**Battery-driven stair-climbing hand truck**

**Who needs it, and why**
- Delivery crews and caterers carry goods up buildings without lifts. Today that takes two people.
- One trained person should take the load up, down and across landings.

**Loads and stairs**
- Payload 100 kg. Plan for two loads: a 450 mm cube, and a box 700 mm tall and 275 mm deep.
- Stairs up to 35 degrees, with steps 175 mm high and 250 mm deep.
- Climbs at 5 m a minute or more along the slope.
- 30 loaded flights of 15 steps, up and down again, on one charge.

**Handling**
- No routine action takes more than 250 N of hand force.
- Steers by hand on level floors and stands there loaded without being held.
- No wider than 500 mm.
- Stows on 1,200 x 500 mm of van floor, in two parts if need be.
- Total mass 60 kg at most.

**Safety and service**
- Holds its full load on the stairs when the control is let go, the stop is pressed or power fails.
- With a flat battery it can still be brought down.
- Works outdoors in rain.
- Parts that wear on the steps can be changed with hand tools, leaving the drive in place.

**Fixed interface**
- 12 V system, to suit the chargers our customers own.

**Business**
- 300 a year.
- Works cost about 1,300 euros.
- We have a general metal shop with cutting, forming, welding, machining and assembly. Regular suppliers cover castings, forgings, extrusions, gears, springs, plastics, rubber, wood, electronics, plating and coating.

## Design

## What the stairs ask

I size for the limits: 60 kg of truck plus 100 kg of load, or 1,570 N. Distances y run from the drive shaft toward the handle. The truck climbs handle first.

- **Climbing:** 1,570 × sin 35° × 0.060 m belt radius = 54 N m. Belts sliding on plastic at a friction of about 0.25 add 19, so the shaft needs 73 N m.
- **Balance:** step edges lie 175 / sin 35° = 305 mm apart. The lowest supporting edge can therefore be as far up as y 305, and the plumb line from the common centre of mass must fall beyond it.
- **First step:** the upper roller's axis stands 203 mm high, above a 175 mm riser, so the belt rolls onto the edge.

## Choices that set the layout

| Taken | Also weighed | Why it loses |
|---|---|---|
| Two belts lying on the step edges | Powered lifting arms on one axle | The operator balances 160 kg on one axle. With its centre 150 mm off, a handle 0.9 m away takes 1,570 × 0.15 / 0.9 = 262 N |
| Load frame set anywhere from 0 to 40.5° from the rails | Fixed frame | At 13° the common centre with the tall load lies near y 654 on the level, past the belts' heel at 585. At 40.5° its plumb line on stairs falls near 229 |
| Three spur stages and a brake | Self-locking worm | At half efficiency, even geared down to 5 m/min, it gives 0.95 × 151 × 0.5 = 72 N m, with nothing over the 73 needed |
| One motor, steering on side wheels | A motor for each belt | A second motor, gearbox and brake work against the cost aim |
| Lead-acid batteries | Lithium pack | Lighter, but the truck as drawn keeps the mass limit without it and the cost aim decides |

## Drive through the belt loop

The motor lies parallel to the drive shaft, and its brake end passes through the right belt's loop. This keeps the chassis narrow.

| | Needed | Given |
|---|---|---|
| Shaft torque | 73 N m | 0.95 × 118.5 × 0.9 = 101; 160 peak |
| Holding torque | 54 N m | 2 × 118.5 = 237 |
| Belt speed | 5 m/min | 2,000 / 118.5 × 0.378 m = 6.4 |

The stages are 12:60, 13:77 and 13:52, at modules 1, 1.25 and 2. At peak the last mesh carries 160 / 0.052 = 3,100 N. Over 16 × 2 mm, with a form factor near 3, that is about 290 MPa, so the gears are case-hardened. If one belt takes all the torque, the shaft's 22 mm end sees 16 × 160 / (π × 0.022³) = 77 MPa in twist, before the keyseat's notch. The belt's pull bends it more: 160 / 0.060 × 0.0685 = 183 N m at the bearing, or 119 MPa at 25 mm. Fatigue at both places, with the belt's tension added, has to be worked out before release. The output runs in 6005 bearings.

Each belt is 49 mm wide. It runs round a 17-tooth wheel and two smooth rollers, and slides under the guides on polyethylene strips.

## A load frame that resets with its load on

With the frame nearly down, the tall load puts 981 × 0.31 = 304 N m on the pivot. The gas spring's lever there is 104 mm, giving 2.9 kN. I allow 3.7 kN for the frame's weight and slopes, and the spring locks to 10 kN. It uses 108 of its 110 mm stroke. It pushes mostly along the frame, so the middle cross bar is 40 mm wide that way.

A lever on the handle opens the lock, so both hands stay on the grip. Raising the tall box from fully down takes (304 - 750 × 0.104) / 1.01 = 224 N there. The frame's own weight can push that past 250, so the operator must keep this box at 13° or above. The folding toe plate hangs on two 6 mm cheeks. All its moment goes round their inside corners, which have a 10 mm radius.

## Rolling and steering on the level

Four sprung rockers carry eight 100 mm wheels. Their pivots stand at 82 mm, where level rockers would need 80, so the truck rests on its braked belts. Pressing the handle tips it onto the rear four wheels, at an average of (1,570 + 250) / 4 = 455 N or 46 kg each. The left ones, nearer the middle, take 49 kg, against a rating of 60. Springs hold each handle-side wheel up so that step edges pass under it. The rear pivots share a through axle. The front ones are gusseted stubs, because the batteries lie between them.

## Pieces, materials and processes

At 300 a year, cut and welded stock avoids costly tools.

| Pieces | Material | Process and what it asks |
|---|---|---|
| Rails, side plates, outer plate | S355 | Sawn or laser cut, welded |
| Guides, cross tubes, lugs, tabs | S235 | Sawn or laser cut, welded |
| Tray, deck cover | DC01, 1 mm | Laser cut and bent; inside radius 1 mm |
| Gear case and cover | Aluminium A356 | Sand cast: 1.5° draft, 2 mm stock on machined faces |
| Gears, pinion shafts | 16MnCr5 | Hobbed, hardened, ground; room for the hob beside each pinion |
| Drive shaft; track axles | 42CrMo4; C45 | Turned |
| Drive wheels | Aluminium 6061-T6 | Turned, grooves milled |
| Rollers | Acetal | Turned |
| Track flanges | DC01 | Spun |
| Handle loop, toe plate | S355 | Bent tube; laser cut |
| Load deck | Plywood | Routed |
| Switch box | ABS | Injection moulded, 1° draft |

Bought: belts, motor, brake, gas spring, side wheels, bearings, batteries, contactor, switches and plugs.

## Current, cables and rain

Two 6 V, 20 Ah batteries lie low between the side plates. They feed a 25 A breaker, a contactor and the controller through 4 mm² leads. Key switch and stop button sit in series with the contactor's coil. The brake releases only once motor current flows.

The motor lead is clipped across the tray's front wall. The handle cable has a plug and a loop at the frame's pivot. The cover's upturned rims press on foam, and the tray has four drains.

## Building it and changing a belt

1. Weld and coat the chassis, then lift in the closed gearbox from below.
2. Add motor and brake from the right, then axles, wheels and rollers.
3. Slide on the belts, screw on the outer flanges and set the tension.
4. Fit side beam, outer plate and rockers, then electrics and load frame.

For a belt change, the tension is slackened and the rockers, side beam or outer plate and outer flanges come off. The gearbox stays in.

## Check against the brief

| Target | Verdict |
|---|---|
| 100 kg on 35° | Torque met, 101 against 73 N m; safe balance **missed**, as nothing stops a wrong frame setting; climbing to be tested |
| 5 m/min | Met, 6.4 |
| 30 flights a charge | To be tested. 4.6 m takes 43 s; at 20 A, 30 climbs use 7.2 Ah. The descents' use, and what the batteries yield at 20 A, have to be measured |
| 250 N hand force | **Missed** at the top landing: an estimated 300 to 400 N steadies the truck as it tips over the edge. Missed too in loading 100 kg from the floor, which must be lifted about 250 mm onto the toe plate, and in lifting the truck's two parts into a van |
| Steering | To be tested; about 110 N for the tall box at 26.5°, 170 N for the cube at 13°. Fully raised, the tall box would need about 320 N, so the frame is lowered first |
| Stands loaded | Met with the frame fully raised: (100 × 600 + 52 × 430) / 152 puts the common centre with the tall load at y 542, inside 585; the truck's own centre, estimated at 430, could lie as far as 556 |
| Width 500 mm | Met, 437 |
| Van floor | Met with the load frame taken off and laid on top: track unit 1,009 mm long, load frame 1,069. Lifting them in **misses** the 250 N: together they weigh 52 × 9.81 = 510, so one is over, and the van needs a ramp or hoist |
| 60 kg | To be weighed with the four changes below: planned at 45, and the pieces without them add up to nearer 52 |
| Holds without power | Brake torque met, 237 against 54 N m; the belts' grip on wet steps to be tested |
| Flat battery | **Missed** until the spare pack below, its plug within reach and the cut-off of the flat pack are added: a socket spanner on the rotor winds it down against the brake, but from the truck's lower end and with about 310 turns per metre |
| Rain | To be tested |
| Belt change | Met with keys and spanners, the drive left in place |
| 1,300 euros | Not costed. One motor, lead-acid batteries, welded sheet and sand castings serve it; the switch box's mould does not. All pieces must be priced, and a bought box set against that mould |

Trade-offs I accept, except the first two, which must change, and the third, which stays open:
- The operator must choose the frame setting, and nothing enforces it. On 35° stairs the tall box needs 13° and the cube needs the frame fully down.
- There is no landing leg, so the top edge takes two hands.
- At a friction of 0.7 the belts depend on their lugs to take the first step. If they slip in loaded trials on wet, worn edges, the lugs must be deeper.
- The foot-operated wheel stop holds one way only. The motor's brake holds both.

## Where the truck can still tip or strain its operator

Four changes are not yet in the model that follows, and all four hold up its release:
- **Frame setting:** the tracks must stop, and run only back, before a setting that is wrong for the load and the slope can tip the truck; slope and frame angle alone can't tell, as 13° suits the tall box but can tip the cube. On stairs the lever must not free the frame, which the gas spring can lift under the cube. How the truck senses where the load's centre lies, and what locks the lever, have to be worked out.
- **Top edge:** a damped folding leg must meet the landing before the truck tips, and keep the hand force within 250 N in trials. Its place, length and damping have to be worked out.
- **Loading:** a lifting aid must bring the load onto the toe plate and down again within 250 N of hand force. Its form has to be worked out.
- **Flat battery:** a spare 12 V pack, plugged in from the handle side in place of the flat one, must drive the truck down, as winding puts a person at its lower end. The charging socket won't do: it carries 5 A and cuts the control while in use. Nor will the battery plug where it is, screwed in under the deck cover and beneath the load. A plug within the operator's reach, its seal against rain and the way to cut off the flat pack have to be worked out.

Together they may weigh 60 - 52 = 8 kg. A second lead-acid pack would take 2 × 3.1 = 6.2 of that, so a lithium spare has to be considered.

design.py (build123d, millimetres) builds the pieces and their assembly, and ends with product, the parts list, where each made piece names the folder of its shop programs. Its other words: bodies: what moves as one, the first standing still; joins: how the copies of a body hold; joints: a tree, each at 0 in the pose drawn; stops: copies that meet at the end of a range; loops: pins that close a linkage; couples: gears, screws, belts and cables; rolls: how it runs on the floor; springs: their two ends; cables: drawn only; order: each copy with the way it comes from, and how far; show: about six seconds of the product at work; along: threaded on before the wire is fixed; carries: the load of its use; yearly: how many are made in a year; spec: the ratings, loads, sizes and flows of such a product; drives: what moves each axis; tools: tool points with their payload. Part 1 of 4:

FILE: design.py
"""Battery-driven stair climbing hand truck on two rubber tracks, for 100 kg.

x runs across the machine and y from the drive end to the handle. RAIL places what lies along the
sloping rails (x, u, v); FRAME places what belongs to the load frame (x, s, n).
"""

import math
from functools import cache

from build123d import *


LEAD = 0.5  # lead-in chamfer of bores and shaft ends
SIDES = (1, -1)  # right, left
UP = (Align.CENTER, Align.CENTER, Align.MIN)
DOWN = (Align.CENTER, Align.CENTER, Align.MAX)
PITCHES = {3: 0.5, 4: 0.7, 5: 0.8, 6: 1, 8: 1.25, 10: 1.5, 12: 1.75}
CLEAR = {3: 3.2, 4: 4.5, 5: 5.5, 6: 6.6, 8: 9, 10: 10.5}
CLINCH_HOLE = 6.4  # M5
RIVET_NUT_HOLE, RIVET_NUT_HEAD, RIVET_NUT_L = 7, 8, 10  # M5, small countersunk head
BEARINGS = {6005: (25, 47, 12), 6003: (17, 35, 10), 6001: (12, 28, 8), 6000: (10, 26, 8)}

# Tracks: XH tooth pitch
AXLE_Z, SLOPE = 76, 8.5
# Behind the heel the belts rise a little to their guide rollers. The handle, pressed down, lifts the tracks off the floor; pressed
# further, or overbalanced by the load, the truck lands on its braked heels after 5.5 degrees.
HEEL_Y, GUIDE_AXLE = 585, (745, 87)
IDLER_U, TENSION_TRAVEL = 856.5, 20
BELT_X, BELT_W = 120.5, 49
BELT_PITCH, BELT_TEETH, WHEEL_TEETH = 22.225, 96, 17
PITCH_R = WHEEL_TEETH * BELT_PITCH / math.tau
LAND_R, ROLLER_R, BACK_R = 58.7, 52.4, 63.5
TOOTH_BASE, TOOTH_TIP = 12.4, 7.9
LUGS, LUG_BASE, LUG_CREST, LUG_BEVEL, FIRST_LUG_U = 57, 28, 4, 5, 104
GROOVE_R, GROOVE_SINK, GROOVE_FLANK = 4.5, 5, 20

# Track wheels
WHEEL_X, WHEEL_W = 95.5, 50.5
FLANGE_R, FLANGE_T, FLANGE_BORE, FLANGE_BEND = 61, 1, 31, 4
DISH_DEPTH, DISH_R, DISH_FLOOR_R, DISH_PLAY = 10, 46, 36, 1
FLANGE_SCREW_R, FLANGE_SCREWS = 25, 4
WHEEL_BORE, WHEEL_KEY = 22, (6, 6, 28)
ROLLER_LIP, SPACER_L, SPACER_D, AXLE_D = 3, 13, 22, 17
# The guide axle goes in through two keyholes and rises into their slots, where its end screws clamp the side plates to its collars
GUIDE_COLLAR_L, GUIDE_LEAD, GUIDE_TAPER_L, GUIDE_WAIST_D, KEYHOLE_D, KEYHOLE_DROP = 5, 1, 8, 15, 23, 16
END_WASHER_D, IDLER_WASHER_D, END_WASHER_T = 30, 22, 3
COLLAR_BORE = WHEEL_BORE + 0.4  # a steel collar spreads the shaft's shoulder on the aluminium wheel
HUB_X = WHEEL_X + WHEEL_W - DISH_DEPTH

# Chassis
RAIL_X, RAIL_V, RAIL_U = 80, 75.5, (-43, 790)
RAIL_W, RAIL_H, RAIL_WALL = 20, 25, 1.5
RAIL_UNDER = RAIL_V - RAIL_H / 2
BUMPER_D, BUMPER_WALL, BUMPER_U, BUMPER_V = 20, 1.5, -48, 78
BUMPER_STRAIGHT, BUMPER_BEND, BUMPER_R, BUMPER_HORN, BUMPER_RISE, BUMPER_CAP_T = 184, 43, 40, 58, 22, 2
PLATE_T, PLATE_X = 2, 88
PLATE_FRONT_Y, FORK_R = 200, 24
BRACKET_T, BRACKET_R = 4, 47
CROSS_SIZE, CROSS_WALL, CROSS_Y = 20, 1.5, (215, 340, 560)
GUIDE_W, GUIDE_H, GUIDE_WALL, GUIDE_Z, GUIDE_Y = 50, 20, 1.5, 30, (80, HEEL_Y)
STRIP_PAST, STRIP_W, STRIP_GROOVE, STRIP_T, STRIP_H, STRIP_MITRE = 20, 56, 50, 6, 13, 45
STRIP_SCREWS, SOCKET_ACCESS = range(-210, 211, 84), 18
HEEL_L, HEEL_SCREWS = 98, (-35, 35)  # each heel guide is butt-welded to its straight guide, and the seam ground flush underneath
GUIDE_L, GUIDE_MID = GUIDE_Y[1] - GUIDE_Y[0], sum(GUIDE_Y) / 2
GUIDE_X = PLATE_X + PLATE_T + GUIDE_W / 2
ADJUSTER_X, ADJUSTER_U, ADJUSTER_T, ADJUSTER_W, ADJUSTER_BOLT = 75, 817, 8, 22, 50
BOSS_D, BOSS_L = 14, 27
BUFFER_U, BUFFER_D, BUFFER_H, BUFFER_STUD = 770, 16, 25, 12

# Battery bay
TRAY_T, TRAY_Y, TRAY_FLANGE = 1, (256, 636), 24
TRAY_Z = GUIDE_Z + CROSS_SIZE
DRAIN_D, DRAIN_X, DRAIN_Y = 6, 78, (266, 626)
COVER_V, COVER_U, COVER_W, COVER_LIP = 52, (234, 677), 136, 16
COVER_RIM, FOAM_SQUEEZE = 10.5, 1  # the cover's sides are turned up against foam strips under the rails, and lead rain off to the front
COVER_SCREW_X, COVER_SCREW_U, COVER_WASHER = 53, (247, 665), (15, 5.3, 1.2)
BATTERY, BATTERY_Y, BATTERY_GAP = (125, 157, 83), 425, 5.4  # 6 V 20 Ah, lying
TERMINAL_Y, TERMINAL_Z, POST_D, POST_H, POST_TAP = 60, 45, 12, 3, 9  # tapped M5
RING_T, RING_BARREL, RING_REACH, BOOT_H, BOOT_WALL = 1, 5, 18, 8.5, 1
PACK_PLUG, PACK_PLUG_Y, PACK_PLUG_LAP, PACK_PLUG_HOLES, PLUG_STUD = (36.5, 48, 16), 530, 15, 19, (3, 25)  # two-pole 50 A battery plug, SB50
CLAMP_ARMS, CLAMP_LIP, CLAMP_PLAY, CLAMP_SCREW_X, PAD_T = (80, 50), 18, 0.3, 40, 2
BOARD, BOARD_T, BOARD_Z, BOARD_HOLES, STANDOFF_L = (130, 80), 1.6, 172, (120, 70), 8
BOARD_PLUGS = {"supply": (46, -20), "motor": (6, 10), "brake": (-48, 31), "handle": (-28, 31), "coil": (8, 31), "charger": (22, 31), "feed": (48, 31)}
PANEL_Z, BREAKER_X, CHARGE_X, SOCKET_X = 110, 48, 0, -45
BREAKER_HOLE, CHARGE_HOLE, SOCKET_HOLE = 12, 22, 16
CONTACTOR_AT, CONTACTOR_HOLES = (20, 608), 56
GROMMET_HOLE, GROMMET_X, GROMMET_Z = 16, -73, 92
LEAD_Z, LEAD_CLIP_X, CLIP_REACH, MOTOR_LEAD_D, HANDLE_LEAD_D = 118, -10, 11, 9, 6

# Gearbox: three spur stages; module, pinion teeth, wheel teeth, from the motor on
FAST, MIDDLE, SLOW = (1, 12, 60), (1.25, 13, 77), (2, 13, 52)
SHIFT, BACKLASH = 0.3, 0.08  # in modules
MOTOR_U, SLOW_SHAFT_ANGLE = 134, -4
JOINT_X, LID_T, DRAFT, STOCK = -70, 11, 1.5, 2
GASKET_T, GASKET_FITTED, END_FLOAT = 0.5, 0.4, 0.3  # the shafts float toward the cover
CASE_R, CASE_WALL, CASE_FLOOR_X, CASE_EDGE, LID_EDGE = 60, 5.5, -37.5, 7, 5
CASE_CORNER, CASE_CORNER_R, DRUM_R = (166, 31), 10, 39
NECK_R, NECK_X, NECK_FLOOR_X, NECK_SPIGOT, NECK_SCREW_R, NECK_SCREW_ANGLES = 48.5, 66, 46, 46, 36, (90, 200, 340)
BLOCK, BLOCK_X, BLOCK_FLOOR_X, MOTOR_PILOT, MOTOR_HOLES = 78, 2, -23, 40, 62
LID_HUB_R, LID_SPIGOT, SEAL = 32, 56, (25, 37, 6)
LUG_R, LUG_L, MOUNT_R, MOUNT_L = 6.5, 21, 9.5, 29
MOUNTS = ((112, 50), (178, -5))
DOWEL, DOWEL_SLOT = (4, 12), 5  # the cover takes the second dowel in a slot that points at the first
OUTPUT_GEAR_X, OUTPUT_GEAR_W, OUTPUT_BORE, OUTPUT_HUB, OUTPUT_KEY = -56, 16, 27, (43, 36), (8, 7, 32)
SLOW_GEAR_X, SLOW_GEAR_W, SLOW_BORE, SLOW_KEY, SLOW_PINION_W = -69, 12, 20, (6, 6, 10), 18
FAST_GEAR_X, FAST_GEAR_W, FAST_BORE, FAST_KEY, FAST_PINION_W = -35, 10, 12, (4, 4, 10), 13
KEY_DEPTH = {4: (2.5, 1.8), 6: (3.5, 2.8), 8: (4, 3.3)}  # DIN 6885: in the shaft, in the hub
WEB_HOLES, WEB_HOLE_D = 5, 18
GEAR_PRESS = {FAST_BORE: 0.02, SLOW_BORE: 0.03, OUTPUT_BORE: 0.04}
BUSH_PRESS, ROLLER_PRESS, SLIP = 0.06, 0.1, 0.02  # bronze in steel; a bearing in acetal; a slip fit
JOURNAL_UP, SEAT_UP = 0.005, 0.01  # the gearbox's bearings are pressed onto k5 journals and slide in H7 seats
LID_X = JOINT_X - GASKET_FITTED
MOTOR_D, MOTOR_L, MOTOR_FLANGE_T, MOTOR_SHAFT = 76, 112, 6, 10
MOTOR_NM, MOTOR_PEAK_NM, MOTOR_RPM, EFFICIENCY = 0.95, 1.5, 2000, 0.9
BRAKE_D, BRAKE_L, BRAKE_SCREW_R, CAP_SCREW_R = 72, 35.5, 31, 26
CAP_D, CAP_L, CAP_WALL, CAP_BEND = 86, 40, 1.5, 3
WINDING_FLATS, WINDING_L, CAP_HOLE, BLANK_D = 8, 13, 16, 19  # without power, a socket spanner winds the rotor against its brake
CAP_Z = MOTOR_L + BRAKE_L + CAP_WALL
MOTOR_LEAD_X, BRAKE_LEAD_X = 76, 124
GUARD_T, GUARD_X, GUARD_Y, GUARD_Z, GUARD_STEP = 2, (138, 160), (73, 284), (30, 80), (182, 64)
GUARD_SCREW_X, GUARD_BOSS_Y, TAB_T = 149, 265, 5

# The pivots stand 2 higher than level rockers would need, so that the truck rests on its braked tracks. A spring holds each rocker's
# handle-side wheel up, where a step's edge passes under it and does not meet it head on
ROCKER_Y, ROCKER_Z, ROCKER_DROP, ROCKER_SWING = (340, 650), 82, 30, (-35, 20)
ROCKER_SPRING = dict(wire=2.5, r=16, turns=3, pitch=2.6, leg=22, free=55)  # 0.7 N m at its stop, 1.1 level
SPRING_PIN, SPRING_PIN_R, SPRING_PIN_ANGLE, SPRING_PLAY = (6, 20), 27, 3, 0.6
OUTER_X, OUTER_T = {1: 172.5, -1: 149}, 2.5
SIDE_WHEEL_D, SIDE_WHEEL_W, SIDE_WHEEL_SPAN, WHEEL_SLEEVE_L = 100, 26, 156, 32
SPOKE_HOLES, SPOKE_HOLE_D, SPOKE_HOLE_R = 6, 13, 26
ROCKER_T, ROCKER_ARM_R, ROCKER_TOP_R, ROCKER_CROTCH_R = 6, 13, 21, 40
HUB_D, HUB_NECK, HUB_L, BUSH_D, BUSH_BORE, BUSH_FLANGE, BUSH_LIP = 28, 23, 19, 20, 16, 26, 0.8
ROCKER_GAP, SLEEVE_L, SLEEVE_HEAD, STUB_D, GUSSET_W = 1, HUB_L + 1.3, (34, 2.5), 18, (47, 56)
STRAP_W, STRAP_T, STOP_D, WHEEL_SCREW_HOLE, WHEEL_SCREW_SINK = 25, 2.5, 8, 8.4, 18.2
BEAM_Z, BEAM_H, BEAM_X, BEAM_Y = 131, 24, (141, 175), (108, 605)
BEAM_NOSE_Y, BEAM_WAIST, BEAM_RISE, BEAM_TAIL = 200, (545, 151), 42, 85
BEAM_SCREW = (233, 117)
BEAM_STUB_D, BEAM_TAP = 10, (6, 12)

# Wheel stop: a sprung pawl that jams the third wheel against rolling away from the handle; a spring bolt holds it off.
# It holds one way only. Both ways, and on stairs, the motor's brake holds through the tracks, on which the truck stands.
PARK_AT, PARK_SWING, PARK_X = (490, 158), 44, (137, 207)
PARK_SHAFT_D, PARK_FLAT, PARK_POST_T, PARK_PLAY = 14, 5.5, 4, 0.4
CAM_X, CAM_R, LEVER_X, LEVER_T, LEDGE_PLAY = 145.5, 26, 176, 5, 1
CAM_EYE, CAM_EYE_R, CAM_HUB_R, CAM_SECTOR_END = (-3, 15), 6, 10.5, 285
LEVER_TIP, LEVER_TOE, LEVER_TOE_R, PARK_STOP_Y = (11, 22), (-38, -19), 7, -22
SHOE_D, SHOE_BEND, SHOE_X, SHOE_ROOT_R, SHOE_EYE_R = 10, 13, 196, 36, 11
SHOE_WEDGE = 20  # between the pawl's thrust and the tyre's radius: it jams from a friction of 0.36
SHOE_OVER = 4  # so much further, short of its dead centre, the lever lies on a pin when the wheel swings away
CATCH_Y, CATCH_L, CATCH_W, CATCH_H, CATCH_D, CATCH_STROKE = 387, 62, 22, 18, 5, 11
CATCH_SCREWS = ((11, 14), (11, 48))
ANCHOR_AT, ANCHOR_D, PARK_HOOKS = (594, 192), 8, (7.5, 5)
PARK_SPRING = dict(wire=1.4, outer=10, coils=42, free=74)

# Load frame
# From the rails. A locking gas spring holds the frame at any angle. On stairs of 35 degrees it is set to 13 for a long load, and down
# on its buffers for a compact one, which keeps the weight above the second step's edge; from 26.5 up the truck stands on the level.
TILT, TILT_STAIRS, TILT_END = 26.5, 13, 40.5
PIVOT_U, PIVOT_S, PIVOT_DROP = 531, 13, 26.5
TUBE_D, TUBE_WALL, TUBE_X, TUBE_S, HANDLE_R = 22, 2, 184, (-9, 1022), 44
BAR_S, BAR_COPE, BAR_WALL = (67, 493, 880), 5, 2
MIDDLE_BAR_W, MIDDLE_BAR_WALL = 40, 1.5  # wide in the way that the gas spring pushes
FRAME_LUG_T, FRAME_LUG_EAR, FRAME_LUG_PLAY = 3, (4, 15), 0.4
EDGE_T, EDGE_H, EDGE_S = 3, 20, (52, 800)
DECK_W, DECK_S, DECK_T, DECK_SCREW_X = 392, (14, 903), 6, 140
PIVOT_TUBE, PIVOT_TUBE_L, PIVOT_LUG_X, LUG_T = (22, 12), 137, 61, 4
BOLT_D, BOLT_X, BOLT_STROKE, KNOB_X, KNOB_DIP = 11.7, (26, 84), 16, 36, 5
STEM_D, STEM_THREAD, STEM_SEAT, KNOB_D, KNOB_L, KNOB_REACH = 8, 6, 4, 13, 16, 50
PIVOT_BUSH = (16, 12, 20, 1)  # outside, bore, flange, its thickness
BOLT_SPRING = dict(wire=0.8, outer=10.5, coils=17, free=86)  # 8 N, and 15 with both knobs pinched
STAY_AT, STAY_EYE, STAY_BOLT, STAY_BEAM = (695, 5), 17.5, 8.2, (25, 2)
GAS_D, GAS_TUBE, GAS_BORE, GAS_ROOM, GAS_ROD, GAS_PISTON_L = 28, (24, 262), 24, (32, 242), 10, 12
GAS_EYE_R, GAS_EYE_W, GAS_HEAD, GAS_CABLE_AT = 9, 11, (18, 22, 45), (20, 33)
RELEASE_X, RELEASE_PIVOT, RELEASE_L, RELEASE_REST, RELEASE_TIP_R, RELEASE_W = -105, (24, 4), 90, 17, 4, 8
RELEASE_CABLE, RELEASE_WALL, RELEASE_BARREL, BOWDEN_D = 42, -4, -20, 5
SADDLE_R, SADDLE_W, SADDLE_SLIT, SADDLE_EAR, SADDLE_SCREW = 15, 16, 1, 8, 17
LOCK_PIN, LOCK_PIN_HOLE, LOCK_HOLE_D, LOCK_WIRE, FLAG_W, FLAG_PLAY = (8, 25), 20.5, 2, 1.6, 44, 0.5
TOE_W, TOE_N, TOE_T, TOE_CORNER, TOE_NOTCH_X = 400, (4, 316), 3, 40, 171
WINDOW_W, WINDOW_H, WINDOW_R, WINDOW_X, WINDOW_N = 137, 127, 20, 95.5, (80, 282)
TOE_HINGE_S, CHEEK_T, CHEEK_N, CHEEK_EAR = 42, 6, 222, (-13, -6, 12)
CHEEK_THROAT_R = 10  # the cheek's inside corner is sunk below the deck, so that a wide load lies flat
HINGE_PLAY = (1.5, 0.5)  # inside and outside each cheek: the cheeks lean in as the loaded plate bows
HINGE_X, TOE_SLEEVE = TOE_W / 2 - HINGE_PLAY[0], (12, CHEEK_T + sum(HINGE_PLAY))
LOOP_D, LOOP_W, LOOP_H, LOOP_R, LOOP_N = 6, 42, 22, 9, 306
BOX, BOX_WALL, BOX_DRAFT, PANEL_T = (160, 56, 44), 2.5, 1, 1.5
BOX_SCREW, SWITCH_X, SWITCH_HOLE, CABLE_X, GLAND_AT = (64, -21.5), 46, 22.4, -45, (-23, 10)
CARTON_WALL = 5
SEAM_W, SEAM_DEPTH = 3, 2  # where the flaps meet
CARTONS = ((-224, 200, 686, 275, ((-16, 0), 90)), (-222, 160, 285, 145, ((0, 166), 0)))  # left, right, length, height, seam


def polar(r, angle, about=(0, 0)):
    return about[0] + r * math.cos(math.radians(angle)), about[1] + r * math.sin(math.radians(angle))


def bearing_to(a, b):
    return math.degrees(math.atan2(b[1] - a[1], b[0] - a[0]))


def turned_by(point, angle):
    return polar(math.hypot(*point), bearing_to((0, 0), point) + angle)


def on_rail(u, v):
    """y and z of a place given along and above the line from the drive shaft to the idler."""
    y, z = turned_by((u, v), SLOPE)
    return y, z + AXLE_Z


def across(x, y=0, z=0, side=1, turn=0):
    """A place whose Z points outward on that side; x is counted outward too."""
    return Location(Plane((side * x, y, z), x_dir=(0, *polar(1, turn)), z_dir=(side, 0, 0)))


def facing(at, way, x_dir=(1, 0, 0)):
    return Location(Plane(at, x_dir=x_dir, z_dir=way))


def centres(stage):
    return stage[0] * (stage[1] + stage[2]) / 2


def tip_d(module, teeth, shift):
    return module * (teeth + 2 + 2 * shift)


def in_mesh(stage, wheel_at, wheel_turn, pinion_at):
    """How the pinion is turned when its wheel is turned so."""
    line = bearing_to(wheel_at, pinion_at)
    return line + 180 + (180 - stage[2] * (wheel_turn - line)) % 360 / stage[1]


def stay_vector(tilt):
    u, v = polar(BAR_S[1] - PIVOT_S, tilt, (PIVOT_U, RAIL_V))
    return u - STAY_AT[0], v - STAY_AT[1]


RAIL = Location((0, 0, AXLE_Z), (SLOPE, 0, 0))
FRAME = RAIL * Pos(0, PIVOT_U, RAIL_V) * Rot(TILT, 0, 0) * Pos(0, -PIVOT_S, PIVOT_DROP)
IDLER = on_rail(IDLER_U, 0)
BELT_CENTRES = ((0, AXLE_Z), (HEEL_Y, AXLE_Z), GUIDE_AXLE, IDLER)
HEEL_ANGLE = bearing_to(*BELT_CENTRES[1:3])
HEEL_START = (GUIDE_Z + GUIDE_H / 2 - AXLE_Z) * math.tan(math.radians(HEEL_ANGLE))
HEEL = Location((0, HEEL_Y, AXLE_Z), (HEEL_ANGLE, 0, 0)) * Pos(0, HEEL_START + HEEL_L / 2, -AXLE_Z)

MOTOR_AT = (MOTOR_U, 0)
SLOW_AT = polar(centres(SLOW), SLOW_SHAFT_ANGLE)
SPAN = math.dist(SLOW_AT, MOTOR_AT)
FAST_AT = polar(centres(MIDDLE), bearing_to(SLOW_AT, MOTOR_AT) - math.degrees(
    math.acos((centres(MIDDLE) ** 2 + SPAN ** 2 - centres(FAST) ** 2) / (2 * centres(MIDDLE) * SPAN))), SLOW_AT)
RATIO = math.prod(stage[2] / stage[1] for stage in (FAST, MIDDLE, SLOW))
OUTPUT_TURN = -90 - SLOPE
SLOW_TURN = in_mesh(SLOW, (0, 0), OUTPUT_TURN, SLOW_AT)
FAST_TURN = in_mesh(MIDDLE, SLOW_AT, SLOW_TURN, FAST_AT)
MOTOR_TURN = in_mesh(FAST, FAST_AT, FAST_TURN, MOTOR_AT)
# No lug lies under the drive shaft: all of the gearbox stays 3.5 above the belts' backs, where the steps' edges pass
LID_SCREWS = (*(polar(CASE_R, a) for a in (122, 175, 218)), (88, -67), (154, -51), (70, 52))
LID_DOWELS = (polar(CASE_R, 197), (150, 43))
NECK_SCREWS = tuple(polar(NECK_SCREW_R, a) for a in NECK_SCREW_ANGLES)
MOTOR_SCREWS = tuple((a * MOTOR_HOLES / 2, b * MOTOR_HOLES / 2) for a in SIDES for b in SIDES)
FLANGE_HOLES = tuple(polar(FLANGE_SCREW_R, 45 + 360 * k / FLANGE_SCREWS) for k in range(FLANGE_SCREWS))
BRAKE_SCREWS = tuple(polar(BRAKE_SCREW_R, 120 * k) for k in range(3))
CAP_SCREWS = tuple(polar(CAP_SCREW_R, 90 + 180 * k) for k in range(2))
BOARD_SCREWS = tuple((a * BOARD_HOLES[0] / 2, b * BOARD_HOLES[1] / 2) for a in SIDES for b in SIDES)
BOX_SCREWS = tuple((side * BOX_SCREW[0], BOX_SCREW[1]) for side in SIDES)

ARM_ANGLE = math.degrees(math.atan2(ROCKER_DROP, SIDE_WHEEL_SPAN / 2))
ROCKER_REST = math.degrees(math.asin((ROCKER_Z - SIDE_WHEEL_D / 2) / math.hypot(ROCKER_DROP, SIDE_WHEEL_SPAN / 2))) - ARM_ANGLE  # on its lower wheel
STOP_R = (ROCKER_ARM_R + STOP_D / 2) / math.cos(math.radians(ARM_ANGLE + (ROCKER_SWING[1] - ROCKER_SWING[0]) / 2))
STOP_ANGLE = sum(ROCKER_SWING) / 2 - 90
WHEEL_PLACES = [(end * SIDE_WHEEL_SPAN / 2, -ROCKER_DROP) for end in (-1, 1)]
ROCKERS = tuple((side, y) for side in SIDES for y in ROCKER_Y)
ROCKER_X = {side: OUTER_X[side] + OUTER_T + ROCKER_GAP for side in SIDES}

BRAKED_WHEEL = (ROCKER_Y[1] + turned_by(WHEEL_PLACES[0], ROCKER_REST)[0], SIDE_WHEEL_D / 2)
SHOE_SPAN, SHOE_OFF = math.dist(PARK_AT, BRAKED_WHEEL), SIDE_WHEEL_D / 2 * math.sin(math.radians(SHOE_WEDGE)) + SHOE_D / 2
SHOE_WAY = bearing_to(PARK_AT, BRAKED_WHEEL) + math.degrees(math.asin(SHOE_OFF / SHOE_SPAN))
SHOE_L = math.sqrt(SHOE_SPAN ** 2 - SHOE_OFF ** 2) - SIDE_WHEEL_D / 2 * math.cos(math.radians(SHOE_WEDGE)) - SHOE_ROOT_R
SHOE_ROOT = polar(SHOE_ROOT_R, SHOE_WAY)
PARK_STOP_AT = turned_by((PARK_STOP_Y, BEAM_Z + STOP_D / 2 - PARK_AT[1]), -PARK_SWING)
CATCH_Z = BEAM_Z + CATCH_H / 2
CATCH_TOP = CATCH_Z + CATCH_D / 2 - PARK_AT[1]
CATCH_TIP = PARK_AT[0] - math.sqrt(CAM_R ** 2 - CATCH_TOP ** 2)
CAM_MID = CAM_X + LEVER_T / 2
SPRING_EYE = tuple(a + b for a, b in zip(PARK_AT, turned_by(CAM_EYE, -PARK_SWING)))
PARK_SPRING_L = math.dist(SPRING_EYE, ANCHOR_AT)

STAY_L = {tilt: math.hypot(*stay_vector(tilt)) for tilt in (0, TILT, TILT_END)}
STAY = RAIL * Pos(0, *STAY_AT) * Rot(bearing_to((0, 0), stay_vector(TILT)), 0, 0)
RELEASE_SWING = RELEASE_REST + math.degrees(math.asin((RELEASE_PIVOT[0] - TUBE_D / 2 - RELEASE_TIP_R) / RELEASE_L))
STEM_TURN = 180 + KNOB_DIP - TILT
DECK_N = TUBE_D / 2
BAR_N = DECK_N - RAIL_W / 2
TOE_TIP = (TOE_T - TOE_HINGE_S, TOE_N[1])
TOE_FOLD = bearing_to((0, 0), TOE_TIP) - math.degrees(math.asin((DECK_N + DECK_T) / math.hypot(*TOE_TIP)))

# Turned pieces: where they start along their axis, then (diameter, where it ends) step by step
COLLAR_X = WHEEL_X + DISH_DEPTH - END_WASHER_T
DRIVE_SHAFT = (0.5 - HUB_X, (WHEEL_BORE - SLIP, -COLLAR_X), (25 + JOURNAL_UP, LID_X), (30, OUTPUT_GEAR_X),
               (OUTPUT_BORE + GEAR_PRESS[OUTPUT_BORE], OUTPUT_GEAR_X + OUTPUT_HUB[1] - 0.5), (25 + JOURNAL_UP, COLLAR_X), (WHEEL_BORE - SLIP, HUB_X - 0.5))
SLOW_SHAFT = (LID_X - 8, (12 + JOURNAL_UP, LID_X), (16, SLOW_GEAR_X), (SLOW_BORE + GEAR_PRESS[SLOW_BORE], SLOW_GEAR_X + SLOW_GEAR_W),
              (tip_d(*SLOW[:2], SHIFT), SLOW_GEAR_X + SLOW_GEAR_W + SLOW_PINION_W), (16, CASE_FLOOR_X), (12 + JOURNAL_UP, CASE_FLOOR_X + 8))
FAST_SHAFT = (LID_X - 8, (10 + JOURNAL_UP, LID_X), (13, SLOW_GEAR_X - 0.5), (tip_d(*MIDDLE[:2], SHIFT), SLOW_GEAR_X - 0.5 + FAST_PINION_W),
              (13.5, FAST_GEAR_X), (FAST_BORE + GEAR_PRESS[FAST_BORE], BLOCK_FLOOR_X), (10 + JOURNAL_UP, BLOCK_FLOOR_X + 8))
IDLER_SHAFT = (0.5 - HUB_X, (AXLE_D - SLIP, -PLATE_X), (SPACER_D, PLATE_X), (AXLE_D - SLIP, HUB_X - 0.5))
END_TAP, PIVOT_TAP = (8, 20), (10, 20)  # thread, its depth
ROLLER_SEAT = BEARINGS[6003][1] - ROLLER_PRESS
ROLLER_BORE = (-ROLLER_LIP, (ROLLER_SEAT, HUB_X - WHEEL_X - 10 - SPACER_L), (FLANGE_BORE, HUB_X - WHEEL_X - 10), (ROLLER_SEAT, HUB_X - WHEEL_X))
WHEEL_KEY_X = HUB_X - (WHEEL_W - 2 * DISH_DEPTH) / 2 - 0.25
OUTPUT_KEY_X = OUTPUT_GEAR_X + OUTPUT_HUB[1] / 2
SLOW_KEY_X = SLOW_GEAR_X + SLOW_GEAR_W / 2
FAST_KEY_X = FAST_GEAR_X + FAST_GEAR_W / 2 + 0.5


# ---------------------------------------------------------------- outlines and sections

def tangents(circles):
    """For each circle (x, y, r) of a loop, the way in which the line to the next one leaves it; r < 0 is a hollow."""
    return [bearing_to(a, b) + math.degrees(math.asin((a[2] - b[2]) / math.dist(a[:2], b[:2])))
            for a, b in zip(circles, [*circles[1:], circles[0]])]


def wrap(*circles):
    """The face inside a band laid anticlockwise round circles (x, y, r)."""
    ways, edges = tangents(circles), []
    for k, (x, y, r) in enumerate(circles):
        come, go, after = ways[k - 1], ways[k], circles[(k + 1) % len(circles)]
        sweep = (go - come) % 360 - 360 * (r < 0)
        if r:
            edges.append(Edge.make_three_point_arc(*(polar(r, come - 90 + sweep * f, (x, y)) for f in (0, 0.5, 1))))
        edges.append(Edge.make_line(polar(r, go - 90, (x, y)), polar(after[2], go - 90, after[:2])))
    return Face(Wire(edges))


def corner(before, at, after, r):
    """The circle that rounds a corner, as wrap takes it."""
    come = bearing_to(before, at)
    turn = (bearing_to(at, after) - come + 180) % 360 - 180
    return (*polar(r / math.cos(math.radians(turn / 2)), come + turn / 2 + math.copysign(90, turn), at[:2]), math.copysign(r, turn))


def outline(*corners):
    """The face inside corners (x, y) or (x, y, radius)."""
    area = sum(a[0] * b[1] - a[1] * b[0] for a, b in zip(corners, [*corners[1:], corners[0]]))
    corners = corners if area > 0 else corners[::-1]
    return wrap(*(corner(corners[k - 1], c, corners[(k + 1) % len(corners)], c[2] if len(c) > 2 else 0) for k, c in enumerate(corners)))


def beside(line, distance):
    """The corners of an open line, moved to its left."""
    ways = [bearing_to(a, b) for a, b in zip(line, line[1:])]
    turns = [(b - a + 180) % 360 - 180 for a, b in zip([ways[0], *ways], [*ways, ways[-1]])]
    return [(*polar(distance / math.cos(math.radians(t / 2)), w + t / 2 + 90, p), t) for p, w, t in zip(line, [ways[0], *ways], turns)]


def folded(line, t, r):
    """The section of a sheet t thick that lies left of the line, its bends r inside."""
    return outline(*((x, y, r + t * (turn > 0) if turn else 0) for x, y, turn in beside(line, 0)),
                   *((x, y, r + t * (turn < 0) if turn else 0) for x, y, turn in beside(line, t)[::-1]))


def box_section(w, h, wall):
    return Face(outline(*((a * w / 2, b * h / 2, wall + 0.5) for a, b in ((1, 1), (-1, 1), (-1, -1), (1, -1)))).outer_wire(),
                [outline(*((a * (w / 2 - wall), b * (h / 2 - wall), 0.5) for a, b in ((1, 1), (-1, 1), (-1, -1), (1, -1)))).outer_wire()])


def stepped(steps, inside=False, lead=LEAD):
    """The (radius, z) line of a stepped shaft or bore, its standing corners chamfered."""
    way, z, line = -1 if inside else 1, steps[0], []
    radii = [None, *(d / 2 for d, _ in steps[1:]), None]
    for k, (d, end) in enumerate(steps[1:], 1):
        a, b = (lead if other is None else max(0, min(lead, way * (d / 2 - other) / 2)) for other in (radii[k - 1], radii[k + 1]))
        a, b = (min(c, (end - z) * 0.4) for c in (a, b))
        line += [(d / 2 - way * a, z)] * bool(a) + [(d / 2, z + a), (d / 2, end - b)] + [(d / 2 - way * b, end)] * bool(b)
        z = end
    return line


def half_section(outer, inner=None):
    """The face to revolve about Z, between two (radius, z) lines."""
    return Plane.XZ * outline(*outer, *(inner or [(0, outer[0][1]), (0, outer[-1][1])])[::-1])


def ring(steps, bore, lead=LEAD):
    """The outer and the inner line of a turned ring."""
    return stepped(steps, lead=lead), stepped((steps[0], (bore, steps[-1][1])), True, lead)


def drill_depth(thread, depth):
    return depth + 3 * PITCHES[thread]


def tapped(thread, depth):
    """A blind tapped hole, down from z = 0, with the drill's run-on and point."""
    core, floor = (thread - PITCHES[thread]) / 2, drill_depth(thread, depth)
    return Solid.revolve(Plane.XZ * outline((0, 0), (thread / 2, 0), (thread / 2, -depth), (core, -depth), (core, -floor), (0, -floor - 0.6 * core)), 360, Axis.Z)


def reamed(d, depth):
    """A blind reamed hole, down from z = 0, with the drill's run-on and point."""
    core = (d - 0.2) / 2
    return Solid.revolve(Plane.XZ * outline((0, 0), (d / 2, 0), (d / 2, -depth), (core, -depth), (core, -depth - 1), (0, -depth - 1 - 0.6 * core)), 360, Axis.Z)


def key_place(key, shaft_d, at):
    """The floor of a DIN 6885 seat in a shaft along Z, on its +X side."""
    return facing((shaft_d / 2 - KEY_DEPTH[key[0]][0], 0, at), (1, 0, 0), (0, 0, 1))


def keyseat(key, shaft_d, at):
    end = (key[2] - key[0]) / 2
    return Solid.extrude(key_place(key, shaft_d, at) * wrap((-end, 0, key[0] / 2), (end, 0, key[0] / 2)), (key[1], 0, 0))


def keyway_to(key, bore):
    return bore / 2 + KEY_DEPTH[key[0]][1]


def keyway(key, bore):
    return outline((0, -key[0] / 2), (keyway_to(key, bore), -key[0] / 2), (keyway_to(key, bore), key[0] / 2), (0, key[0] / 2))


def teeth(module, count, shift):
    """The outline of a 20 degree involute gear with a tooth on +X; the tips stand a little over the blank."""
    pitch, pressure = module * count / 2, math.radians(20)
    base, root, tip = pitch * math.cos(pressure), pitch + module * (shift - 1.25), pitch + module * (shift + 1.05)
    involute = lambda a: math.tan(a) - a
    half = lambda r: math.degrees((math.pi / 2 + 2 * shift * math.tan(pressure) - BACKLASH) / count + involute(pressure) - involute(math.acos(min(base / r, 1))))
    foot, edges = max(base, root + 0.3 * module), []
    flank = [(r, half(r)) for r in (foot, (foot + tip) / 2, tip)]
    heel = (root, half(foot) + math.degrees(0.2 * module / root))
    for k in range(count):
        at = lambda point, side, step=0: polar(point[0], 360 * (k + step) / count + side * point[1])
        edges += [Edge.make_line(at(heel, -1), at(flank[0], -1)), Edge.make_three_point_arc(*(at(p, -1) for p in flank)),
                  Edge.make_line(at(flank[2], -1), at(flank[2], 1)), Edge.make_three_point_arc(*(at(p, 1) for p in flank[::-1])),
                  Edge.make_line(at(flank[0], 1), at(heel, 1)), Edge.make_line(at(heel, 1), at(heel, -1, 1))]
    return Face(Wire(edges))


def tooth_gaps(module, count, shift):
    return Face(Wire.make_circle(tip_d(module, count, shift) / 2 + module), [teeth(module, count, shift).outer_wire()])


def belt_runs():
    """The belt's pitch line from the foot of the drive wheel on: (start, way, straight length, next centre, arc length)."""
    ways = tangents([(*c, PITCH_R) for c in BELT_CENTRES])
    following = [*BELT_CENTRES[1:], BELT_CENTRES[0]]
    return [(a, w, math.dist(a, b), b, math.radians((n - w) % 360) * PITCH_R) for a, b, w, n in zip(BELT_CENTRES, following, ways, [*ways[1:], ways[0]])]


BELT_L = sum(run[2] + run[4] for run in belt_runs())


def on_belt(distance):
    """The plane at that distance along the belt: X outward from the wheels' centre line, Y along the belt, Z across."""
    distance %= BELT_L
    for start, way, straight, centre, arc in belt_runs():
        if distance <= straight + arc:
            at = polar(min(distance, straight), way, start)
            return across(0, *at, turn=way - 90 + math.degrees(max(distance - straight, 0) / PITCH_R))
        distance -= straight + arc


# ---------------------------------------------------------------- chassis weldment

def make_rail():
    with BuildPart() as p:
        extrude(Plane.XZ.offset(-RAIL_U[0]) * box_section(RAIL_W, RAIL_H, RAIL_WALL), amount=RAIL_U[1] - RAIL_U[0], dir=(0, 1, 0))
        with BuildSketch(Plane.YZ):
            with Locations((BUMPER_U, BUMPER_V - RAIL_V)):
                Circle(BUMPER_D / 2)
            with Locations((PIVOT_U, 0)):
                Circle(PIVOT_BUSH[0] / 2)
        extrude(amount=RAIL_W, both=True, mode=Mode.SUBTRACT)
        with Locations((0, BUFFER_U, RAIL_H / 2)):
            CounterSinkHole(RIVET_NUT_HOLE / 2, RIVET_NUT_HEAD / 2, 2 * RAIL_WALL, 90)
    return p.part


def bent_path(moves, start, heading):
    """A line in the XY plane from straights (length) and left-hand bends (angle, radius)."""
    edges = []
    for move in moves:
        if isinstance(move, tuple):
            centre = polar(move[1], heading + 90, start)
            points = [polar(move[1], heading - 90 + move[0] * f, centre) for f in (0, 0.5, 1)]
            edges.append(Edge.make_three_point_arc(*points))
            start, heading = points[-1], heading + move[0]
        else:
            edges.append(Edge.make_line(start, polar(move, heading, start)))
            start = polar(move, heading, start)
    return Wire(edges)


def make_bent(moves, start, heading, d, wall=0):
    with BuildPart() as p:
        with BuildSketch(Plane((*start, 0), z_dir=(*polar(1, heading), 0))):
            Circle(d / 2)
            if wall:
                Circle(d / 2 - wall, mode=Mode.SUBTRACT)
        sweep(path=bent_path(moves, start, heading))
    return p.part


BUMPER_TIP = polar(BUMPER_HORN, 180 - BUMPER_BEND, polar(BUMPER_R, -90 - BUMPER_BEND, (-BUMPER_STRAIGHT / 2, BUMPER_R)))
BUMPER = ((BUMPER_HORN, (BUMPER_BEND, BUMPER_R), BUMPER_STRAIGHT, (BUMPER_BEND, BUMPER_R), BUMPER_HORN), BUMPER_TIP, -BUMPER_BEND, BUMPER_D, BUMPER_WALL)


def make_bumper():
    return make_bent(*BUMPER)


def make_bumper_cap():
    with BuildPart() as p:
        Cylinder(BUMPER_D / 2 - BUMPER_WALL / 2, BUMPER_CAP_T, align=UP)
    return p.part


# Lightening windows, behind the belts
PLATE_WINDOW_R = 8
REAR_WINDOWS = (((722, 122), (765, 116), (792, 168), (784, 232), (722, 222)), ((676, 72), (716, 76), (706, 122), (660, 122)))
FRONT_WINDOW = tuple(on_rail(*at) for at in ((48, -20), (158, -36), (158, 28), (48, 38)))
MIDDLE_WINDOW = ((200, 60), (246, 60), (246, 160), (200, 153))


def make_side_plate(front, front_holes, windows):
    """Drawn in y and z. front: the corners from the rail's edge down to the guide."""
    slot_end, slot = IDLER_U - TENSION_TRAVEL / 2, AXLE_D + 0.3
    fork_u = IDLER_U + TENSION_TRAVEL / 2 + SPACER_D / 2 + 4
    under_roller = (GUIDE_AXLE[0] + 14, GUIDE_AXLE[1] - AXLE_Z + GUIDE_Z + 1)
    keyhole = (GUIDE_AXLE[0], GUIDE_AXLE[1] - KEYHOLE_DROP)
    with BuildPart() as p:
        extrude(outline(*front, (HEEL_Y, GUIDE_Z), (*under_roller, 30), (*on_rail(IDLER_U - 14, -FORK_R), 20), (*on_rail(fork_u, -FORK_R), 5),
                        (*on_rail(fork_u, FORK_R), 5), (*on_rail(IDLER_U - 14, FORK_R), 20), on_rail(RAIL_U[1], RAIL_UNDER)), amount=PLATE_T)
        with BuildSketch():
            with Locations(Location(on_rail(slot_end + 25, 0), SLOPE)):
                SlotCenterToCenter(50, slot)
            add(wrap((*GUIDE_AXLE, slot / 2), (*keyhole, slot / 2)))
            with Locations(keyhole):
                Circle(KEYHOLE_D / 2)
            with Locations(*((y, ROCKER_Z) for y in ROCKER_Y)):
                Circle((STUB_D + 0.2) / 2)
            for at, d in front_holes:
                with Locations(at):
                    Circle(d / 2)
            for window in windows:
                add(outline(*((*at, PLATE_WINDOW_R) for at in window)))
        extrude(amount=PLATE_T, mode=Mode.SUBTRACT)
    return p.part


def spigot_slot(d):
    """The gearbox is lifted into this slot, square to the rails."""
    return wrap((0, 0, d / 2 + 0.2), (0, -2 * CASE_R, d / 2 + 0.2))


def make_right_plate():
    top = on_rail(PLATE_FRONT_Y + 16, RAIL_UNDER)
    return make_side_plate((top, (PLATE_FRONT_Y, top[1] - 30, 10), (PLATE_FRONT_Y, GUIDE_Z)), [(ANCHOR_AT, ANCHOR_D + 0.2), (BEAM_SCREW, BEAM_STUB_D + 0.2)], REAR_WINDOWS)


def make_left_plate():
    front = (on_rail(-30, RAIL_UNDER), (*on_rail(-BRACKET_R - 3, 20), 30), (*on_rail(-BRACKET_R - 3, -BRACKET_R + 8), 14), (30, GUIDE_Z))
    with BuildPart() as p:
        add(make_side_plate(front, [(on_rail(*at), CLEAR[8]) for at in MOUNTS], (*REAR_WINDOWS, MIDDLE_WINDOW, FRONT_WINDOW)))
        extrude(Location((0, AXLE_Z), SLOPE) * spigot_slot(LID_SPIGOT), amount=PLATE_T, mode=Mode.SUBTRACT)
    return p.part


def make_gear_bracket():
    top = RAIL_V + 5
    with BuildPart() as p:
        extrude(wrap((0, 0, BRACKET_R), (36, top - 3, 3), (-30, top - 3, 3)), amount=BRACKET_T)
        extrude(spigot_slot(NECK_SPIGOT), amount=BRACKET_T, mode=Mode.SUBTRACT)
        with Locations(*NECK_SCREWS):
            Hole(CLEAR[8] / 2)
    return p.part


def make_cross_tube():
    with BuildPart() as p:
        extrude(Plane.YZ * box_section(CROSS_SIZE, CROSS_SIZE, CROSS_WALL), amount=PLATE_X, both=True)
    return p.part


def make_stay_beam():
    size, wall = STAY_BEAM
    with BuildPart() as p:
        extrude(Plane.YZ * box_section(size, size, wall), amount=PLATE_X, both=True)
    return p.part


def make_guide(length, screws, boss=False):
    """Drawn for the right side; the left one is turned end for end, so the holes lie evenly about its middle."""
    with BuildPart() as p:
        extrude(Plane.XZ * box_section(GUIDE_W, GUIDE_H, GUIDE_WALL), amount=length / 2, both=True)
        with Locations(*((BELT_X - GUIDE_X, y, GUIDE_H / 2) for y in screws)):
            CounterBoreHole(CLEAR[5] / 2, SOCKET_ACCESS / 2, 2 * GUIDE_WALL)
        if boss:
            with Locations(across(GUIDE_W / 2, GUARD_BOSS_Y - GUIDE_MID)):
                Hole((BOSS_D + 0.25) / 2, 2 * GUIDE_WALL)
    return p.part


def make_left_guide():
    return make_guide(GUIDE_L, STRIP_SCREWS)


def make_right_guide():
    return make_guide(GUIDE_L, STRIP_SCREWS, boss=True)


def make_heel_guide():
    """Both ends are mitred, so that it butts on the straight guide on either side."""
    top, foot = (HEEL_L / 2 - end * GUIDE_H / 2 * math.tan(math.radians(HEEL_ANGLE)) for end in (1, -1))
    with BuildPart() as p:
        add(make_guide(HEEL_L + GUIDE_H, HEEL_SCREWS))
        extrude(Plane.YZ * outline((-foot, -GUIDE_H / 2), (foot, -GUIDE_H / 2), (top, GUIDE_H / 2), (-top, GUIDE_H / 2)), amount=GUIDE_W, both=True, mode=Mode.INTERSECT)
    return p.part


def make_guard_tab():
    with BuildPart() as p:
        extrude(outline((PLATE_X + PLATE_T, 0, 2), (GUARD_X[1] - 2 * GUARD_T, 0, 2), (GUARD_X[1] - 2 * GUARD_T, GUIDE_H, 2), (PLATE_X + PLATE_T, GUIDE_H, 2)), amount=TAB_T)
        with Locations((GUARD_SCREW_X, GUIDE_H / 2)):
            Hole(5 / 2)
    return p.part


ADJUSTER_HOLES = [(side * ADJUSTER_X, 0) for side in SIDES]


def make_adjuster_bar():
    """It spans the side plates, so that the belts' pull reaches them in their own plane."""
    with BuildPart() as p:
        Box(2 * PLATE_X, ADJUSTER_W, ADJUSTER_T, align=UP)
        with Locations(*ADJUSTER_HOLES):
            Hole(8 / 2)
    return p.part


def make_stay_lug():
    half = CROSS_SIZE / 2
    with BuildPart() as p:
        extrude(wrap((0, 0, half), (-half, -STAY_EYE, 0), (half, -STAY_EYE, 0)), amount=LUG_T)
        Hole(STAY_BOLT / 2)
    return p.part


def make_turned(outer, inner=None):
    with BuildPart() as p:
        revolve(half_section(outer, inner), Axis.Z)
    return p.part


BOSS = (0, (BOSS_D, BOSS_L))


def make_tapped_boss():
    with BuildPart() as p:
        revolve(half_section(stepped(BOSS)), Axis.Z)
        Hole(8 / 2)
    return p.part


def make_axle(steps, tap, both=True, lead=LEAD):
    with BuildPart() as p:
        revolve(half_section(stepped(steps, lead=lead)), Axis.Z)
        with Locations(Pos(0, 0, steps[-1][1]), *[Pos(0, 0, steps[0]) * Rot(180, 0, 0)] * both):
            add(tapped(*tap), mode=Mode.SUBTRACT)
    return p.part


STUBS = {side: (0, (STUB_D, OUTER_X[side] - PLATE_X)) for side in SIDES}


def make_right_stub():
    return make_axle(STUBS[1], PIVOT_TAP, both=False)


def make_left_stub():
    return make_axle(STUBS[-1], PIVOT_TAP, both=False)


BEAM_STUB = (0, (BEAM_STUB_D, OUTER_X[1] - PLATE_X))


def make_beam_stub():
    """It carries the side beam's nose."""
    return make_axle(BEAM_STUB, BEAM_TAP, both=False)


ROCKER_AXLE = (-OUTER_X[-1], (STUB_D, OUTER_X[1]))


def make_rocker_axle():
    return make_axle(ROCKER_AXLE, PIVOT_TAP)


def make_stub_gusset():
    """It ties a stub to the guide under it, in line with a cross tube."""
    high = ROCKER_Z - STUB_D / 2 - GUIDE_Z - GUIDE_H
    with BuildPart() as p:
        extrude(outline((0, 0), (GUSSET_W[0], 0), (GUSSET_W[1], high), (0, high)), amount=LUG_T)
    return p.part


ANCHOR = (0, (ANCHOR_D, CAM_MID - PLATE_X + 5))
ANCHOR_GROOVE = (6, CAM_MID - PLATE_X - 1, 2)  # diameter, start, width


def make_grooved_pin(steps, *grooves):
    with BuildPart() as p:
        revolve(half_section(stepped(steps)), Axis.Z)
        for d, start, wide in grooves:
            with BuildSketch(Plane.XY.offset(start)):
                Circle(steps[-1][0])
                Circle(d / 2, mode=Mode.SUBTRACT)
            extrude(amount=wide, mode=Mode.SUBTRACT)
    return p.part


def make_spring_anchor():
    return make_grooved_pin(ANCHOR, ANCHOR_GROOVE)


def under_cover(y):
    """Where the underside of the tray's flanges crosses y."""
    return y, AXLE_Z + y * math.tan(math.radians(SLOPE)) + (COVER_V - 2 * TRAY_T) / math.cos(math.radians(SLOPE))


TRAY_LINE = (polar(-TRAY_FLANGE + TRAY_T, SLOPE, under_cover(TRAY_Y[0] - TRAY_T)), under_cover(TRAY_Y[0] - TRAY_T), (TRAY_Y[0] - TRAY_T, TRAY_Z),
             (TRAY_Y[1] + TRAY_T, TRAY_Z), under_cover(TRAY_Y[1] + TRAY_T), polar(TRAY_FLANGE - TRAY_T, SLOPE, under_cover(TRAY_Y[1] + TRAY_T)))
COVER_SCREWS = [RAIL * Pos(side * COVER_SCREW_X, u, COVER_V) for u in COVER_SCREW_U for side in SIDES]
CLAMP_SCREWS = [(side * CLAMP_SCREW_X, BATTERY_Y) for side in SIDES]

CONTACTOR_SCREWS = [(CONTACTOR_AT[0] + side * CONTACTOR_HOLES / 2, CONTACTOR_AT[1]) for side in SIDES]


def on_rear_wall(x, z, out=0):
    """A place on the rear wall's outer face, its Z pointing to the handle."""
    return facing((x, TRAY_Y[1] + TRAY_T + out, z), (0, 1, 0))


def on_front_wall(x, z, out=0):
    return facing((x, TRAY_Y[0] - TRAY_T - out, z), (0, -1, 0))


def make_tray():
    holes = [*((at, CLINCH_HOLE) for at in COVER_SCREWS), *((Pos(*at, TRAY_Z), CLINCH_HOLE) for at in CLAMP_SCREWS + CONTACTOR_SCREWS),
             *((on_rear_wall(x, BOARD_Z + z), 4.2) for x, z in BOARD_SCREWS), (on_rear_wall(BREAKER_X, PANEL_Z), BREAKER_HOLE + 0.3),
             (on_rear_wall(CHARGE_X, PANEL_Z), CHARGE_HOLE + 0.3), (on_rear_wall(SOCKET_X, PANEL_Z), SOCKET_HOLE + 0.3),
             (on_front_wall(GROMMET_X, GROMMET_Z), GROMMET_HOLE), (on_front_wall(LEAD_CLIP_X, LEAD_Z + CLIP_REACH), CLINCH_HOLE),
             *((Pos(side * DRAIN_X, y, TRAY_Z), DRAIN_D) for side in SIDES for y in DRAIN_Y)]
    with BuildPart() as p:
        extrude(Plane.YZ * folded(TRAY_LINE, TRAY_T, TRAY_T), amount=PLATE_X, both=True)
        for at, d in holes:
            with Locations(at):
                Cylinder(d / 2, 6 * TRAY_T, mode=Mode.SUBTRACT)
    return p.part


# ---------------------------------------------------------------- bolted to the chassis

COVER_LINE = ((COVER_U[1], 0), (COVER_U[0] - 4, 0), (COVER_U[0] - 4, -COVER_LIP))
RIM_X = COVER_W / 2 - TRAY_T
RIM_LINE = ((RIM_X, COVER_RIM), (RIM_X, 0), (-RIM_X, 0), (-RIM_X, COVER_RIM))
COVER_L = COVER_U[1] - COVER_U[0]


def make_deck_cover():
    with BuildPart() as p:
        extrude(Plane.YZ * folded(COVER_LINE, TRAY_T, TRAY_T), amount=RIM_X - 3 * TRAY_T, both=True)
        extrude(Plane.XZ.offset(-COVER_U[0]) * folded(RIM_LINE, TRAY_T, TRAY_T), amount=COVER_L, dir=(0, 1, 0))
        with Locations(*((side * COVER_SCREW_X, u) for u in COVER_SCREW_U for side in SIDES)):
            Hole(CLEAR[6] / 2)
    return p.part


FOAM_W, FOAM_H = PLATE_X - COVER_W / 2 + FOAM_SQUEEZE, RAIL_UNDER - COVER_V + TRAY_T
PACK_PLUG_STUDS = [(side * PACK_PLUG_HOLES / 2, 0) for side in SIDES]
CLAMP_LINES = [((reach, TRAY_T - CLAMP_LIP), (reach, TRAY_T), (-reach, TRAY_T), (-reach, TRAY_T - CLAMP_LIP))
               for reach in (BATTERY[0] / 2 + CLAMP_PLAY + TRAY_T, BATTERY[1] + BATTERY_GAP / 2 + CLAMP_PLAY + TRAY_T)]


def make_battery_clamp():
    with BuildPart() as p:
        for plane, line, wide in zip((Plane.XZ, Plane.YZ), CLAMP_LINES, CLAMP_ARMS):
            extrude(plane * folded(line, TRAY_T, TRAY_T), amount=wide / 2, both=True)
        with Locations(*((x, 0) for x, _ in CLAMP_SCREWS)):
            Hole(CLEAR[5] / 2)
        with Locations(*((x, PACK_PLUG_Y - BATTERY_Y) for x, _ in PACK_PLUG_STUDS)):
            Hole(PLUG_STUD[0] / 2)
    return p.part


def make_battery_pad():
    with BuildPart() as p:
        with BuildSketch():
            RectangleRounded(BATTERY[0] - 5, CLAMP_ARMS[0], 4)
            with Locations(*((x, 0) for x, _ in CLAMP_SCREWS)):
                Circle(CLEAR[6] / 2, mode=Mode.SUBTRACT)
        extrude(amount=PAD_T)
    return p.part


STRIP_SECTION = [(side * x, z) for side in SIDES for x, z in ((STRIP_W / 2, 0), (STRIP_W / 2, -STRIP_H), (STRIP_GROOVE / 2, -STRIP_H), (STRIP_GROOVE / 2, -STRIP_T))[::side]]
STRIP_SINK = 12.2  # the heads lie 0.5 under the running face


def make_wear_strip():
    """Its -Y end runs on past the guide and slopes up, to lead the belt in."""
    tip, back = -GUIDE_L / 2 - STRIP_PAST, STRIP_H * math.tan(math.radians(STRIP_MITRE))
    with BuildPart() as p:
        extrude(Plane.XZ * outline(*STRIP_SECTION), amount=-tip, both=True)
        extrude(Plane.YZ * outline((tip, 0), (tip + back, -STRIP_H), (GUIDE_L / 2, -STRIP_H), (GUIDE_L / 2, 0)), amount=STRIP_W, both=True, mode=Mode.INTERSECT)
        with Locations(*(Pos(0, y, -STRIP_T) * Rot(180, 0, 0) for y in STRIP_SCREWS)):
            CounterSinkHole(CLEAR[5] / 2, STRIP_SINK / 2, STRIP_H, 90)
    return p.part


def make_heel_strip():
    """A flat bar, drawn about its middle plane. Its -Y end runs on past the guide and slopes up, to lead the belt in."""
    tip, back = -HEEL_L / 2 - STRIP_PAST, STRIP_T * math.tan(math.radians(STRIP_MITRE))
    with BuildPart() as p:
        extrude(Plane.YZ * outline((tip, STRIP_T / 2), (tip + back, -STRIP_T / 2), (HEEL_L / 2, -STRIP_T / 2), (HEEL_L / 2, STRIP_T / 2)), amount=GUIDE_W / 2, both=True)
        with Locations(*(Pos(0, y, -STRIP_T / 2) * Rot(180, 0, 0) for y in HEEL_SCREWS)):
            CounterSinkHole(CLEAR[5] / 2, STRIP_SINK / 2, STRIP_T, 90)
    return p.part


GUARD_LINE = ((GUARD_X[0], GUARD_Y[0]), (GUARD_X[1], GUARD_Y[0]), (GUARD_X[1], GUARD_Y[1]))
GUARD_SCREW_Z = GUIDE_Z + GUIDE_H / 2


def make_motor_guard():
    with BuildPart() as p:
        extrude(Plane.XY.offset(GUARD_Z[0]) * folded(GUARD_LINE, GUARD_T, GUARD_T), amount=GUARD_Z[1] - GUARD_Z[0])
        side_view = outline((GUARD_Y[0] - 1, GUARD_Z[0]), (GUARD_Y[1], GUARD_Z[0], 4), (GUARD_Y[1], GUARD_STEP[1], 4), (*GUARD_STEP, 3),
                            (GUARD_STEP[0], GUARD_Z[1], 3), (GUARD_Y[0] - 1, GUARD_Z[1]))
        extrude(Plane.YZ * side_view, amount=GUARD_X[1], mode=Mode.INTERSECT)
        with Locations(facing((GUARD_SCREW_X, GUARD_Y[0], GUARD_SCREW_Z), (0, -1, 0))):
            Hole(CLEAR[5] / 2, 2 * GUARD_T)
        with Locations(across(GUARD_X[1], GUARD_BOSS_Y, GUARD_SCREW_Z)):
            Hole(CLEAR[8] / 2, 2 * GUARD_T)
    return p.part


ROCKER_STOPS = [polar(STOP_R, STOP_ANGLE, (y, ROCKER_Z)) for y in ROCKER_Y]
EAR_Z = ROCKER_STOPS[0][1] - 9
SHOE_FLANK = tangents([(*LEVER_TOE, LEVER_TOE_R), (*SHOE_ROOT, SHOE_EYE_R)])[0]
SHOE_STOP_AT = turned_by(polar(SHOE_EYE_R + STOP_D / 2, SHOE_FLANK - 90, SHOE_ROOT), -SHOE_OVER)
BEAM_KNEE = (BEAM_Y[1], BEAM_Z - OUTER_T)
BEAM_LINE = ((BEAM_Y[0], BEAM_Z - OUTER_T), BEAM_KNEE, polar(BEAM_TAIL, BEAM_RISE, BEAM_KNEE))


def make_rocker_carrier(shape, *holes):
    with BuildPart() as p:
        extrude(shape, amount=OUTER_T)
        with Locations(*((y, ROCKER_Z) for y in ROCKER_Y)):
            Hole(CLEAR[10] / 2)
        for at, d in (*((at, STOP_D + 0.2) for at in ROCKER_STOPS), *holes):
            with Locations(at):
                Hole(d / 2)
    return p.part


ROCKER_STOP = (0, (STOP_D, OUTER_T + ROCKER_GAP + HUB_L))  # the spring's fixed leg lies on it too
SHOE_STOP = (0, (STOP_D, LEVER_X + LEVER_T - OUTER_X[1]))


def make_rocker_stop():
    return make_turned(stepped(ROCKER_STOP))


def make_shoe_stop():
    return make_turned(stepped(SHOE_STOP))


def make_beam_web():
    low, (front, rear) = BEAM_Z - BEAM_H, ROCKER_Y
    return make_rocker_carrier(outline(BEAM_LINE[0], (BEAM_Y[0] + 12, low, 6), (front - 52, low, 12), (front - 14, EAR_Z, 10), (front + 14, EAR_Z, 10),
                                       (front + 52, low - 8, 12), (rear - 52, low - 8, 12), (rear - 14, EAR_Z, 10), (rear + 22, EAR_Z, 10),
                                       (BEAM_LINE[2][0] + 12, BEAM_LINE[2][1] - 14, 6), BEAM_LINE[2], (*BEAM_KNEE, 2 * OUTER_T)),
                               (tuple(Vector(PARK_AT) + Vector(SHOE_STOP_AT)), STOP_D + 0.2), (BEAM_SCREW, CLEAR[6]))


def make_outer_plate():
    front, rear = ROCKER_Y
    return make_rocker_carrier(outline((front - 18, EAR_Z, 10), (front + 14, EAR_Z, 10), (front + 40, ROCKER_Z - 14, 20), (rear - 40, ROCKER_Z - 14, 20),
                                       (rear - 14, EAR_Z, 10), (rear + 18, EAR_Z, 10), (rear + 18, ROCKER_Z + 18, 16), (front - 18, ROCKER_Z + 18, 16)))


CATCH_HOLES = [(CAM_MID + x, CATCH_Y + y) for x, y in CATCH_SCREWS]
